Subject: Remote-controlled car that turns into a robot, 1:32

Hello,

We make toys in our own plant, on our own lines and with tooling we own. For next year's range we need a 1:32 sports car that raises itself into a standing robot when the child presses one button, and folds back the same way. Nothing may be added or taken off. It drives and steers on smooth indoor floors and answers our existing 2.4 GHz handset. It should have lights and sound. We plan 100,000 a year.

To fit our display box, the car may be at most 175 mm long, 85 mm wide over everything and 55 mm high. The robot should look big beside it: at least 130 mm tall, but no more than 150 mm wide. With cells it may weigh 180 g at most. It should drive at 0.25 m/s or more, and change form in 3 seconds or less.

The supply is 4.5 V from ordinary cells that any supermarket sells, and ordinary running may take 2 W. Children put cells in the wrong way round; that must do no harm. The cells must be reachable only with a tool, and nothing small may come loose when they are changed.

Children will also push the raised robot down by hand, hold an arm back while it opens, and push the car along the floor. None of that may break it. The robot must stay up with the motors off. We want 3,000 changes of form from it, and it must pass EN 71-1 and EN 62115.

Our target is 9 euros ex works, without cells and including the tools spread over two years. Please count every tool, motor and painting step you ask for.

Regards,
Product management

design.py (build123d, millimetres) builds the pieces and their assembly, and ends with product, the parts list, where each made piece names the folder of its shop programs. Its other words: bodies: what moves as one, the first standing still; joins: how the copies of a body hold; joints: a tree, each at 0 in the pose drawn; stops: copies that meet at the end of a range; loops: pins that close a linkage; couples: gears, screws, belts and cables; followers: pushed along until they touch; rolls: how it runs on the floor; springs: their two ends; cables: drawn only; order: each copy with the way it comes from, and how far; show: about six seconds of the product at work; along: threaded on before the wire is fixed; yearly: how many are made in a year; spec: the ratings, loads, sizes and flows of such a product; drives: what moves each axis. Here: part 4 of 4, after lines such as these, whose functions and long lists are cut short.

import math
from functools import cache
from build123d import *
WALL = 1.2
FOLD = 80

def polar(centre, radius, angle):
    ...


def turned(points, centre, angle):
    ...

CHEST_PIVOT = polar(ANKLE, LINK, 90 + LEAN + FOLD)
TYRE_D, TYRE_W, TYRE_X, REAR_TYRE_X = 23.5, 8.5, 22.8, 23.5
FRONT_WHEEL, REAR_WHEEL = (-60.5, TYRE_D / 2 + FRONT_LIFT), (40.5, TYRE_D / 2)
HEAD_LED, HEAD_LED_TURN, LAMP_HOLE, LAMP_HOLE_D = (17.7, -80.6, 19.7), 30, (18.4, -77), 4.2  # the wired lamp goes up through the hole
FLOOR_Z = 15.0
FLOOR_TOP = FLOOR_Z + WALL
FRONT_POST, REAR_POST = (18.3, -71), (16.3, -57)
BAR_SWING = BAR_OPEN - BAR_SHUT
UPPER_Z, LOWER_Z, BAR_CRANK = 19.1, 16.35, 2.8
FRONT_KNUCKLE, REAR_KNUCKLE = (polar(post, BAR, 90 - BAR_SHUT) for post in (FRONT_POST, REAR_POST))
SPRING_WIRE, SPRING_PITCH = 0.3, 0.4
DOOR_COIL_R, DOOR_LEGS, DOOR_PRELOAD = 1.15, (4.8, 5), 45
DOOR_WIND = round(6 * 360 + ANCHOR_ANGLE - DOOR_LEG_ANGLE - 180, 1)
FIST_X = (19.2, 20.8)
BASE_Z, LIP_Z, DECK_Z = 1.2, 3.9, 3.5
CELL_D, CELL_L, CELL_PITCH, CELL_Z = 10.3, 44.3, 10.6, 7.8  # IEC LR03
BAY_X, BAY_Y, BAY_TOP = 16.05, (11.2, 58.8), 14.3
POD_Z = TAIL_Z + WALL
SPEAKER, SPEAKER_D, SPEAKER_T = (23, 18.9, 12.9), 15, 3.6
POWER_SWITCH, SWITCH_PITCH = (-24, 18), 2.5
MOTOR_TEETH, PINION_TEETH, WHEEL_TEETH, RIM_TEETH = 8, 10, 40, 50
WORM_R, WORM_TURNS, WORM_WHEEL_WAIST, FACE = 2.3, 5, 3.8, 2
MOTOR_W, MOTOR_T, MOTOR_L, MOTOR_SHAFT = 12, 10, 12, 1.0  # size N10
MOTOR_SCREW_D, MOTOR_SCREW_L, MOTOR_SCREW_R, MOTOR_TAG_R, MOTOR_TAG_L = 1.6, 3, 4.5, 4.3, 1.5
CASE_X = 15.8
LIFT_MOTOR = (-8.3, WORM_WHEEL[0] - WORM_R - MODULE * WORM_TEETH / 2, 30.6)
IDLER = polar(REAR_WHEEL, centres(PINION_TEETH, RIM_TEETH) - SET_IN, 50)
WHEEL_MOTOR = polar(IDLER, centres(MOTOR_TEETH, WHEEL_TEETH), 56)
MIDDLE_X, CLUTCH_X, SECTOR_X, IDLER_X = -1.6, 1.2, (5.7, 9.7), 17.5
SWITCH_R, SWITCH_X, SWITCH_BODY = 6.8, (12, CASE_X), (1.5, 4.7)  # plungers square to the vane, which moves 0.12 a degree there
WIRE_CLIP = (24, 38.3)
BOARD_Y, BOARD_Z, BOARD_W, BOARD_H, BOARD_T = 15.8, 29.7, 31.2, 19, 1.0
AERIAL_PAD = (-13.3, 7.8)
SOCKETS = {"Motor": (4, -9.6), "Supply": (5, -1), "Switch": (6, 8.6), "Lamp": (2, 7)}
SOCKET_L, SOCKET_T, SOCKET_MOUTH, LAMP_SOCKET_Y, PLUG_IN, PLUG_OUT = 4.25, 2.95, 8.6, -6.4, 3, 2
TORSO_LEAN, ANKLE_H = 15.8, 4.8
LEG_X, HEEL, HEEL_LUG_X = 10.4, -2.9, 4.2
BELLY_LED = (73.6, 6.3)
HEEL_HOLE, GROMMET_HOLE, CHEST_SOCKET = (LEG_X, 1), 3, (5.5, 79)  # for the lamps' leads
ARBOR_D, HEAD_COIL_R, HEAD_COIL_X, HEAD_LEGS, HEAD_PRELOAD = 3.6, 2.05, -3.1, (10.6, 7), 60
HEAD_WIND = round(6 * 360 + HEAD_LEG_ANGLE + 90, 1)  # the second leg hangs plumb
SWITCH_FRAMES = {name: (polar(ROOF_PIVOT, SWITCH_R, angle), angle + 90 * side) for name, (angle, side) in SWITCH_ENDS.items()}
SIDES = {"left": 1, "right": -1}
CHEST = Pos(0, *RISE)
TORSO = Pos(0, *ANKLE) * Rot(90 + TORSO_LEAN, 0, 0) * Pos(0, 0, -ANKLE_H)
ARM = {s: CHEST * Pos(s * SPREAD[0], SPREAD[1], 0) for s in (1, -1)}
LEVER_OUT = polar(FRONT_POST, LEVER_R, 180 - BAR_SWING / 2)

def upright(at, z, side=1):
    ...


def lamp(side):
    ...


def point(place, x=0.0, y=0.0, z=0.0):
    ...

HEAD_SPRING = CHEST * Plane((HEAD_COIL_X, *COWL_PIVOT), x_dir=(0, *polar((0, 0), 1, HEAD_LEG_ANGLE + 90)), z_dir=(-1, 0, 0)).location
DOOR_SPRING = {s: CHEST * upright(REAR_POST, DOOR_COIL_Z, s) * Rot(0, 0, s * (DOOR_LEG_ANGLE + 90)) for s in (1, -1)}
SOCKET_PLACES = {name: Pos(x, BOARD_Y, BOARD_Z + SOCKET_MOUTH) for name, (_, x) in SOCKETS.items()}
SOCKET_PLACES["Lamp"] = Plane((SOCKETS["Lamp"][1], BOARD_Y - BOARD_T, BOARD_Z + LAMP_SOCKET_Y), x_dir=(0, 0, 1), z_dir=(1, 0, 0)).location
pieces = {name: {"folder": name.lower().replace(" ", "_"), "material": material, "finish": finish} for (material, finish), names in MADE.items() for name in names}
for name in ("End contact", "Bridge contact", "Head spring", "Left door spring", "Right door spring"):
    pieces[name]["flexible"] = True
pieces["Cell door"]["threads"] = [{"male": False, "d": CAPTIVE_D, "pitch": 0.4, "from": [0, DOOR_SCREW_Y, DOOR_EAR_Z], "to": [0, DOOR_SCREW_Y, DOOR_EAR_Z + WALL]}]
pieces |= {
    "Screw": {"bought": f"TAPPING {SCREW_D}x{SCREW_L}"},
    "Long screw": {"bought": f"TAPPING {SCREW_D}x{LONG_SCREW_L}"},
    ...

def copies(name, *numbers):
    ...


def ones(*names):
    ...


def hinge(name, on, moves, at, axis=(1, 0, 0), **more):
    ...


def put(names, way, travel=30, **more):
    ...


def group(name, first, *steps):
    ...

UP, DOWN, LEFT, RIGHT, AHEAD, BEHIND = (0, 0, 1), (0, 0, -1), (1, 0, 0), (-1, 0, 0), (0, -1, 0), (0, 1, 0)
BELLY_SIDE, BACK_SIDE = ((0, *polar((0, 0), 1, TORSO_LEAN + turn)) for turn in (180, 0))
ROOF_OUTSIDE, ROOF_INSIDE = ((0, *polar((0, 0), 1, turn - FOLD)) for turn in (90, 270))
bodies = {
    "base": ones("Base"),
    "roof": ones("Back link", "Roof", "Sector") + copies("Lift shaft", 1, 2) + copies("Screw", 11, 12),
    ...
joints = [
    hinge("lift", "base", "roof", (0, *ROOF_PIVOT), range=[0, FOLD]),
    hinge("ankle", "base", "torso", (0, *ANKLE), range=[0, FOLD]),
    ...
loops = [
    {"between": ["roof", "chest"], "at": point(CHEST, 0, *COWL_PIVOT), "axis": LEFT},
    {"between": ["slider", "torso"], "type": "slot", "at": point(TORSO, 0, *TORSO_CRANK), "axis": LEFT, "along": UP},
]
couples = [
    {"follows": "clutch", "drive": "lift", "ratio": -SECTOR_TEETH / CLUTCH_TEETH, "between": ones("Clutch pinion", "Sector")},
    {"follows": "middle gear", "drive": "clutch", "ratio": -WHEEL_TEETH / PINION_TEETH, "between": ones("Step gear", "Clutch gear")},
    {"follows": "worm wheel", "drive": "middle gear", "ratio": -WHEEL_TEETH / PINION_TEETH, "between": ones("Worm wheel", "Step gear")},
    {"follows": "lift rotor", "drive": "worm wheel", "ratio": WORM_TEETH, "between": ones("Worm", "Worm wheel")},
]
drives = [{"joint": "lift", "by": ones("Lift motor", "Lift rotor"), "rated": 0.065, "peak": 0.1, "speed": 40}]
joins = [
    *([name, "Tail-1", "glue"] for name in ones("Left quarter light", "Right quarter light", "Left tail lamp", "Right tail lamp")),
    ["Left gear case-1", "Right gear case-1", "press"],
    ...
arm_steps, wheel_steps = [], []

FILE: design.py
for n, (side, s) in enumerate(SIDES.items(), 1):
    door, bracket, case = ones(*(f"{side.title()} {name}" for name in ("door", "bracket", "gear case")))
    out, inward, plumb = (s, 0, 0), (-s, 0, 0), (0, 0, s)
    knuckles = copies("Knuckle pin", 2 * n - 1, 2 * n)
    bodies |= {
        f"{side} upper bar": [f"Upper bar-{n}", f"Lever pin-{n}"],
        f"{side} lower bar": [f"Lower bar-{n}"],
        f"{side} door": [door, bracket, f"Mirror-{n}", f"Screw-{8 + n}", *knuckles],
        f"{side} front wheel": [f"Front rim-{n}", f"Tyre-{n + 2}", f"Front axle-{n}"],
        f"{side} wheel": [f"Rear rim-{n}", f"Tyre-{n}"],
        f"{side} idler": [f"Step gear-{n + 1}"],
        f"{side} rotor": [f"Wheel rotor-{n}", f"Motor pinion-{n}"],
    }
    joints += [
        hinge(f"{side} shoulder", "chest", f"{side} upper bar", point(CHEST * upright(FRONT_POST, UPPER_Z + 1, s)), plumb, range=[0, BAR_SWING]),
        hinge(f"{side} lower shoulder", "chest", f"{side} lower bar", point(CHEST * upright(REAR_POST, LOWER_Z + 1, s)), plumb, range=[0, BAR_SWING]),
        hinge(f"{side} door", f"{side} upper bar", f"{side} door", point(ARM[s] * upright(FRONT_KNUCKLE, UPPER_Z + 1, s)), plumb, range=[-BAR_SWING, 0]),
        hinge(f"{side} front wheel", f"{side} door", f"{side} front wheel", point(ARM[s], s * FIST_X[1], *FRONT_WHEEL)),
        hinge(f"{side} wheel", "base", f"{side} wheel", (s * (REAR_TYRE_X + 2), *REAR_WHEEL)),
        hinge(f"{side} idler", "base", f"{side} idler", (s * (IDLER_X + FACE), *IDLER)),
        hinge(f"{side} rotor", "base", f"{side} rotor", (s * CASE_X, *WHEEL_MOTOR)),
    ]
    loops += [
        {"between": ["slider", f"{side} upper bar"], "type": "slot", "at": point(CHEST * upright(LEVER_OUT, UPPER_Z - 1, s)), "axis": UP, "along": LEFT},
        {"between": [f"{side} lower bar", f"{side} door"], "at": point(ARM[s] * upright(REAR_KNUCKLE, LOWER_Z - BAR_CRANK + 1, s)), "axis": UP},
    ]
    couples += [
        {"follows": f"{side} idler", "drive": f"{side} wheel", "ratio": -RIM_TEETH / PINION_TEETH, "between": [f"Step gear-{n + 1}", f"Rear rim-{n}"]},
        {"follows": f"{side} rotor", "drive": f"{side} idler", "ratio": -WHEEL_TEETH / MOTOR_TEETH, "between": [f"Motor pinion-{n}", f"Step gear-{n + 1}"]},
    ]
    drives.append({"joint": f"{side} wheel", "by": [f"Wheel motor-{n}", f"Wheel rotor-{n}"], "rated": 0.005, "peak": 0.015, "speed": 1600})
    joins += [[a, b, "press"] for a, b in ((f"Lever pin-{n}", f"Upper bar-{n}"), *((pin, bracket) for pin in knuckles), (f"Front axle-{n}", f"Front rim-{n}"), (f"Tyre-{n + 2}", f"Front rim-{n}"), (f"Tyre-{n}", f"Rear rim-{n}"), (f"Motor pinion-{n}", f"Wheel rotor-{n}"), (f"Pivot pin-{n}", case))]
    wheel_steps += [group(f"{side} rear wheel", f"Rear rim-{n}", put(f"Tyre-{n}", out)), put(f"@{side} rear wheel", out), put(f"Rear axle-{n}", out)]
    arm_steps += [
        put(f"Lower bar-{n}", UP, 10),
        put(f"{side.title()} door spring-1", UP, 10),
        group(f"{side} bar", f"Upper bar-{n}", put(f"Lever pin-{n}", UP)),
        put(f"@{side} bar", UP, 10),
        group(f"{side} hand", f"Front rim-{n}", put(f"Tyre-{n + 2}", out)),
        group(f"{side} arm", door, put(f"Mirror-{n}", out), put(bracket, inward), put(f"Screw-{8 + n}", inward), put(f"@{side} hand", out), put(f"Front axle-{n}", inward)),
        put(f"@{side} arm", out),
        put(knuckles, DOWN),
    ]

# Lamps, motors, switches and speaker come with their leads and plugs. The two keys of the lift are pressed against each other, onto the floors of their sockets.
# For service the roof pins are drawn and the roof unscrewed; four screws then free the tail, and two plugs and four screws the gearbox.
order = [
    {"put": ["Base-1"]},
    put("Insert-1", DOWN),
    group("castor", "Castor fork-1", put("Castor-1", DOWN), put("Castor axle-1", LEFT)),
    put("@castor", DOWN), put("Castor pin-1", LEFT),
    put(copies("End contact", 1, 2) + copies("Bridge contact", 1, 2), UP),
    put(ones("Power switch", "Power knob"), UP), put(ones("Left foot", "Right foot"), UP),
    group("lift motor", ones("Lift motor", "Lift rotor"), put("Worm-1", UP)),
    group("clutch", "Clutch pin-1", *(put(name, RIGHT) for name in ones("Clutch pinion", "Clutch gear", "Clutch spring"))),
    group("board", "Board-1", put(ones("Motor socket", "Supply socket", "Switch socket"), BEHIND), put("Lamp socket-1", AHEAD)),
    group("left case", "Left gear case-1", put(["Wheel motor-1", "Wheel rotor-1"], RIGHT), put("Motor screw-1", LEFT), *(put([f"End switch-{n}", f"End plunger-{n}"], RIGHT) for n in (1, 2))),
    group(
        "gearbox", "Right gear case-1",
        put(ones("Worm wheel pin", "Step gear pin"), LEFT), put("@lift motor", LEFT), put(["Wheel motor-2", "Wheel rotor-2"], LEFT), put("Motor screw-2", RIGHT),
        *(put(name, LEFT) for name in (*ones("Worm wheel", "Step gear"), "@clutch", "Sector-1", "@board")),
        put("@left case", LEFT), put(ones("Motor plug", "Switch plug"), UP),
        *(put(f"{name}-{n + k}", way) for n, way in ((1, LEFT), (2, RIGHT)) for name, k in (("Motor pinion", 0), ("Step gear", 1), ("Pivot pin", 0))),
    ),
    put("@gearbox", UP), put(copies("Long screw", 1, 2), LEFT), put(copies("Screw", 13, 14), RIGHT), put("Speaker-1", UP), put("Supply plug-1", UP),
    {"put": ["Back link-1"], "path": [[0, -22, 0], [0, 0, 50]]}, put("Lift shaft-1", LEFT), put("Lift shaft-2", RIGHT),
    {"put": ["Rear glazing-1"], "path": [[0, 0, 2], [0, 50, 0]]},
    group("frame", "Lifting frame-1", put("Crank pin-1", LEFT), put("Cable grommet-1", BACK_SIDE)),
    group(
        "torso", "Torso-1",
        put(ones("LED", "Headlight socket"), BACK_SIDE), put("@frame", BACK_SIDE), put(copies("Screw", 5, 6, 7, 8), BACK_SIDE),
        put(ones("Belly armour", "Left knee trim", "Right knee trim", "Left shin trim", "Right shin trim"), BELLY_SIDE), put("Belly lens-1", BELLY_SIDE),
    ),
    {"put": ["Lamp plug-1"], "path": [[PLUG_IN + 0.3, 0, 0], [0, -30, 0]]},
    put("@torso", AHEAD, 40), put("Ankle shaft-1", LEFT, 50),
    group("tail", "Tail-1", put(ones("Left tail lamp", "Right tail lamp"), UP), *({"put": [f"{side.title()} quarter light-1"], "path": [[-8 * s, 0, 0], [0, 0, -45]]} for side, s in SIDES.items())),
    put("@tail", UP, 110), put(copies("Screw", 1, 2, 3, 4), DOWN),
    *wheel_steps,
    put("Roof-1", ROOF_OUTSIDE), put(copies("Screw", 11, 12), ROOF_INSIDE, 10),  # the bare torso lies forward on its hinge for these screws
    group("head", "Neck lever-1", put("Head back-1", UP), put("Face-1", AHEAD), put("Head spring-1", RIGHT)),
    group(
        "chest", "Chest frame-1",
        {"put": ["@head"], "path": [[0, -8, 0], [0, 0, 50]]}, put("Cowl shaft-1", LEFT),
        put("Slider-1", UP), put(copies("Post pin", 1, 2, 3, 4), UP), put(copies("LED", 2, 3), UP), *arm_steps,
    ),
    {"put": ["Lamp plug-2"], "path": [[0, *polar((0, 0), 20, 90 + TORSO_LEAN)]]},
    {"put": ["@chest"], "path": [[0, 0, 1.4], [0, -1, 0.8], [0, -60, 0]]}, {"put": ["Nose shaft-1"], "path": [[28, 0, 0], [0, -40, 0]]},
    *({"put": [f"Roof pin-{n}"], "path": [[16 * s, 0, 0], [0, 0, 40]]} for n, s in enumerate(SIDES.values(), 1)),
    group("nose", "Nose-1", {"put": ["Grille-1"], "path": [[0, 3, 0], [0, 0, -30]]}, *({"put": [f"{side.title()} headlight-1"], "path": [[0, 2.5, 0], [0, 0, -30]]} for side in SIDES)),
    put("@nose", UP, 60), put("Bumper-1", AHEAD), put(copies("Long screw", 3, 4), DOWN, 15),
    *(put(f"Cell-{n}", DOWN) for n in (1, 2, 3)),
    {"put": ["Cell door-1"], "turn": {"at": [0, BAY_Y[1] + 0.5, BASE_Z + WALL], "axis": LEFT, "angle": 10}, "path": [[0, -2.4, -0.42], [0, 0, -15]]},
    put("Captive screw-1", DOWN),
]

# Supply: three AAA cells, 4.5 V, go through the power switch, the supply plug and a 0.75 A resettable fuse to the motor rail.
# The rail draws 0.3 A running and 0.75 A with both wheels held; the controller never runs lift and wheels together.
# A regulator that bears 16 V makes 3.3 V, 25 mA, for controller and radio. A MOSFET behind the fuse blocks reversed cells,
# and a suppressor diode holds the rail near 7 V when the car is pushed by hand and its motors generate.
# The power switch is the stop; the controller also cuts the motors on loss of signal, and the lift after 4 s.
# Each motor has a DRV8837 bridge (1.8 A) and a resettable fuse that holds 0.12 A and trips at 0.3; it runs on 0.1 and stalls at 0.35.
# Motor plug: lift motor and right wheel motor. Switch plug: left wheel motor and both end switches (inputs with pull-ups).
# Supply plug: cells and speaker. Speaker and lamps: one transistor and one resistor each.
# Lamp plug: a pair through a grommet and up the left leg to the belly lamp and a socket in the shoulder, which takes the headlights' plug.
WIRE, SUPPLY_WIRE = 0.7, 0.8  # 30 and 28 AWG, stranded
FLOOR_RUN = BAY_TOP + 0.5


def wire(colour, *legs, d=WIRE):
    """Each leg is a body, its place, and the points along it."""
    stops = [(body, Vector(point(place, *p))) for body, place, points in legs for p in points]
    ways = [(stops[min(k + 1, len(stops) - 1)][1] - at).normalized() if k == 0 else (at - stops[k - 1][1]).normalized() for k, (_, at) in enumerate(stops)]
    ways = [(way + after).normalized() for way, after in zip(ways, [*ways[1:], ways[-1]])]
    return {"d": d, "finish": f"{colour} plastic", "through": [[body, list(at), [round(c, 3) for c in way]] for (body, at), way in zip(stops, ways)]}


def in_base(*points):
    return "base", Location(), points


def from_plug(name, pin):
    """Out of that pin of a plug on the board; the pins count along x."""
    return "base", SOCKET_PLACES[name], [(pin - (SOCKETS[name][0] + 1) / 2, 1.6, PLUG_OUT + out) for out in (0, 0.6)]


def over(name, pin, z=41.9):
    """The crown of the bend behind a plug at the top of the board."""
    pins, x = SOCKETS[name]
    return x + pin - (pins + 1) / 2, BOARD_Y + 3.4, z


SWITCH_PINS = [(POWER_SWITCH[0], POWER_SWITCH[1] + y, POD_Z + 6.5) for y in (-SWITCH_PITCH, 0)]  # the knob, as drawn, closes these two
TAG_X, TAG_Z = CASE_X - MOTOR_L - MOTOR_TAG_L + 0.3, LIFT_MOTOR[2] - MOTOR_L - MOTOR_TAG_L + 0.3
AERIAL = (AERIAL_PAD[0], BOARD_Y - BOARD_T, BOARD_Z + AERIAL_PAD[1])
cables = [
    wire("red", in_base((CELL_PITCH, 12, 12.9), (CELL_PITCH, 13.2, 14.2), (9, 14.8, FLOOR_RUN), (5, 15.8, FLOOR_RUN), (-18, 15.8, FLOOR_RUN), (-22.5, 15.5, 14), SWITCH_PINS[0]), d=SUPPLY_WIRE),
    wire("red", from_plug("Supply", 1), in_base(over("Supply", 1), (-2.4, 20.6, 38), (-1.4, 20.2, 32), (-1.4, 17.6, 24), (-2, 16.9, 17), (-4, 16.8, FLOOR_RUN + 0.4), (-6, 16.8, FLOOR_RUN + 0.1), (-18, 16.8, FLOOR_RUN + 0.1), (-22.5, 17.4, 14.2), SWITCH_PINS[1]), d=SUPPLY_WIRE),
    wire("black", from_plug("Supply", 2), in_base(over("Supply", 2), (-1.4, 20.8, 38), (-0.4, 20.2, 32), (-0.4, 18.3, 24), (-0.6, 18.6, 17.5), (-1, 21, FLOOR_RUN + 0.4), (-1.2, 24, FLOOR_RUN), (-2, 32, FLOOR_RUN), (-9, 50, FLOOR_RUN), (-CELL_PITCH, 55.6, FLOOR_RUN + 0.1), (-CELL_PITCH, 56.9, 14), (-CELL_PITCH, 58, 12.9)), d=SUPPLY_WIRE),
    wire("white", in_base(AERIAL, (AERIAL[0], AERIAL[1] - 0.5, AERIAL[2] + 0.6), (-12.4, 14.4, 40.2), (-9, 14.6, 41.2), (0, 14.6, 41.2), (14, 14.6, 41.2))),  # a quarter-wave aerial, whose end is free
]
for k, (pole, colour) in enumerate((("+", "red"), ("-", "black"))):
    x, y, z = LIFT_MOTOR
    lane, tag = 20.1 + 0.8 * k, x + MOTOR_TAG_R * (2 * k - 1)
    cables.append(wire(colour, from_plug("Motor", 1 + k), in_base((-12.4 + k, 18.2 + 0.8 * k, 42), (-14.8, lane, 39.5), (-15.1, lane, 33), (-15.1, lane, 21), (-14.9, lane, 18.2), (-13.8 + 3 * k, lane + 0.3, 16.2), (tag, y, TAG_Z))))
    y, z = WHEEL_MOTOR
    for s, plug, pin, lane in ((-1, "Motor", 3 + k, -4.6 + 0.8 * k), (1, "Switch", 1 + k, 3.2 + 0.8 * k)):
        x = over(plug, pin)[0]
        to_tag = [(s * 1.6, y - 3, z + 6.6), (s * TAG_X, y, z + MOTOR_TAG_R)] if k else [(s * 1.3, y - 4.5, z + 4), (s * 1.3, y - 3, z - 2), (s * TAG_X, y, z - MOTOR_TAG_R)]
        cables.append(wire(colour, from_plug(plug, pin), in_base((x, BOARD_Y + 3.4, 42), ((x + lane) / 2, 22.5, 41.6), (lane, 27, 40.6), (lane, 36, 39.4), (lane, 44, 38), *to_tag)))
    for n, (name, frame) in enumerate(SWITCH_FRAMES.items()):
        y, z = turned([(SWITCH_BODY[1] - 0.6, 2.6 * (k - 0.5))], *frame)[0]
        clip = [(13.9 + 0.8 * n, WIRE_CLIP[0] + along, WIRE_CLIP[1] + 0.75 * (k - 0.5)) for along in (-1.8, 0, 1.8)]
        way = [(14.4 + 0.8 * k, 29, 39), (14.4 + 0.8 * k, 38.5, 38.6), (12.6, 43.5 + 0.8 * k, 36.8)] if n else [(12.6, 26.5 + 0.7 * k, 35.8), (11.3, 27.6 + 0.8 * k, 32.5)]
        cables.append(wire(colour, from_plug("Switch", 3 + 2 * n + k), in_base(over("Switch", 3 + 2 * n + k), (12.5 + n, 20.6, 39.6 + 0.7 * k), *clip, *way, (11.2, y, z + 1), (SWITCH_X[0], y, z))))
    lane = 16.1 + 0.9 * k
    cables.append(wire(colour, from_plug("Supply", 4 + k), in_base(over("Supply", 4 + k), (1.2 + k, 20.8, 38), (3.6 + k, 20.2, 31), (5 + k, 18.2, 24), (7 + k, 17.8, 18.5), (10 + k, lane + 0.6, 15.8), (14.5, lane, 15.2), (19, lane, 15.2), (SPEAKER[0], SPEAKER[1] - 2 + 2 * k, SPEAKER[2] + 4.5))))
    x, (y, z), off = LEG_X, BELLY_LED, 0.4 - 0.8 * k
    lead = (1.25 - 2.5 * k, y + 3.4, z - 0.25)
    up_the_leg = [(x + off, HEEL_HOLE[1], -1.4), (x + off, HEEL_HOLE[1], 0), (x + off, HEEL_HOLE[1], 2), (x + off, 4, 3), (x + off, 24, 2.4), (6.9 + off, 34, 2.4), (6.9 + off, 39, 2.4), (10 + off, 52, 2.4), (10 + off, 64, 2.6), (7.6 + off, 71, 4.2), (3.6, 72.6 + off, 5.4 - off), (3, 75.5 + off, 5.4 - off), lead]
    slack = [(11.4, 13.2, 23.3 - off), (13, 12.6 + off, 24.6), (10.8, 11.8 + off, 25.6 - off), (7.2, 10.9, 23.6 - off), (7.6, 11.2 + off, 21), (x + off, 10.4, 20)]  # the ankle draws 6 of it out
    cables.append(wire(colour, from_plug("Lamp", 1 + k), in_base(*slack, (x + off, 8.8, 19.8)), ("torso", TORSO, up_the_leg)))
    x, mouth = CHEST_SOCKET
    cables.append(wire(colour, ("torso", TORSO, [lead, (2.6, 75.5 + off, 4.6 + off), (3.2, 73.2 + off, 3), (x + 0.5 - k, 73.4 + off, 2.5), (x + 0.5 - k, mouth - SOCKET_L, 2.6)])))
    to_lamp = [(12, CHEST_PIVOT[0] - 4.4, 9.5 + off), (16.5, LAMP_HOLE[1] - 4, 11 + off), (LAMP_HOLE[0] + off, LAMP_HOLE[1], FLOOR_Z), (LAMP_HOLE[0] + off, LAMP_HOLE[1], FLOOR_TOP + 1)]
    legs = {s: ("chest", lamp(s), [(s * (1.25 - 2.5 * k), -0.25, -2.5)]) for s in SIDES.values()}
    cables.append(wire(colour, ("torso", TORSO, [(x + 0.5 - k, mouth + PLUG_OUT + up, WALL + 1.6 + out) for up, out in ((0, 0), (0.6, 0.2), (2.4, 2.6))]), ("chest", CHEST, to_lamp), legs[1]))
    cables.append(wire(colour, legs[1], ("chest", CHEST, [(s * x, y + off, z) for s in (1, -1) for x, y, z in ((13, -82, 21), (9, -85.4, 20))[::s]]), legs[-1]))


def legs_of(place, radius, wind, legs, hand=1):
    """The tips of a torsion spring's two legs."""
    return point(place, hand * radius, -legs[0], 0), point(place * Rot(0, 0, hand * wind), hand * radius, legs[1], SPRING_PITCH * wind / 360)


springs = [
    {"copy": copy, "from": [body, tips[0]], "to": ["chest", tips[1]]}
    for copy, body, tips in (
        ("Head spring-1", "head", legs_of(HEAD_SPRING, HEAD_COIL_R, HEAD_WIND, HEAD_LEGS)),
        *((f"{side.title()} door spring-1", f"{side} lower bar", legs_of(DOOR_SPRING[s], DOOR_COIL_R, DOOR_WIND, DOOR_LEGS, s)) for side, s in SIDES.items()),
    )
]

product = {
    "name": "Transforming car robot 1:32",
    "yearly": 100000,
    "pieces": pieces,
    "bodies": bodies,
    "joins": joins,
    "joints": joints,
    "loops": loops,
    "couples": couples,
    "drives": drives,
    "followers": [
        {"joint": "head", "between": ones("Head back", "Roof"), "toward": -1},
        *({"joint": f"{name} switch", "between": [f"End plunger-{n}", "Sector-1"], "toward": -1} for n, name in enumerate(("raised", "lowered"), 1)),
    ],
    "stops": [{"joint": "head", "at": 0, "between": ones("Neck lever", "Chest frame")}, {"joint": "lift", "at": FOLD, "between": ones("Back link", "Left gear case")}],
    "springs": springs,
    "rolls": {"along": AHEAD, "wheels": [["left wheel", "Tyre-1"], ["right wheel", "Tyre-2"], ["castor", "Castor-1"]]},
    "cables": cables,
    "order": order,
    "show": [
        {"light": True, "seconds": 0.5},
        {"move": {"lift": FOLD}, "seconds": 2},
        {"move": {"roll": 120}, "seconds": 1},
        {"move": {"lift": 0}, "seconds": 2},
        {"move": {"roll": 0}, "seconds": 1},
    ],
    "spec": {"grams": 150, "volts": 4.5, "watts": 2},
}
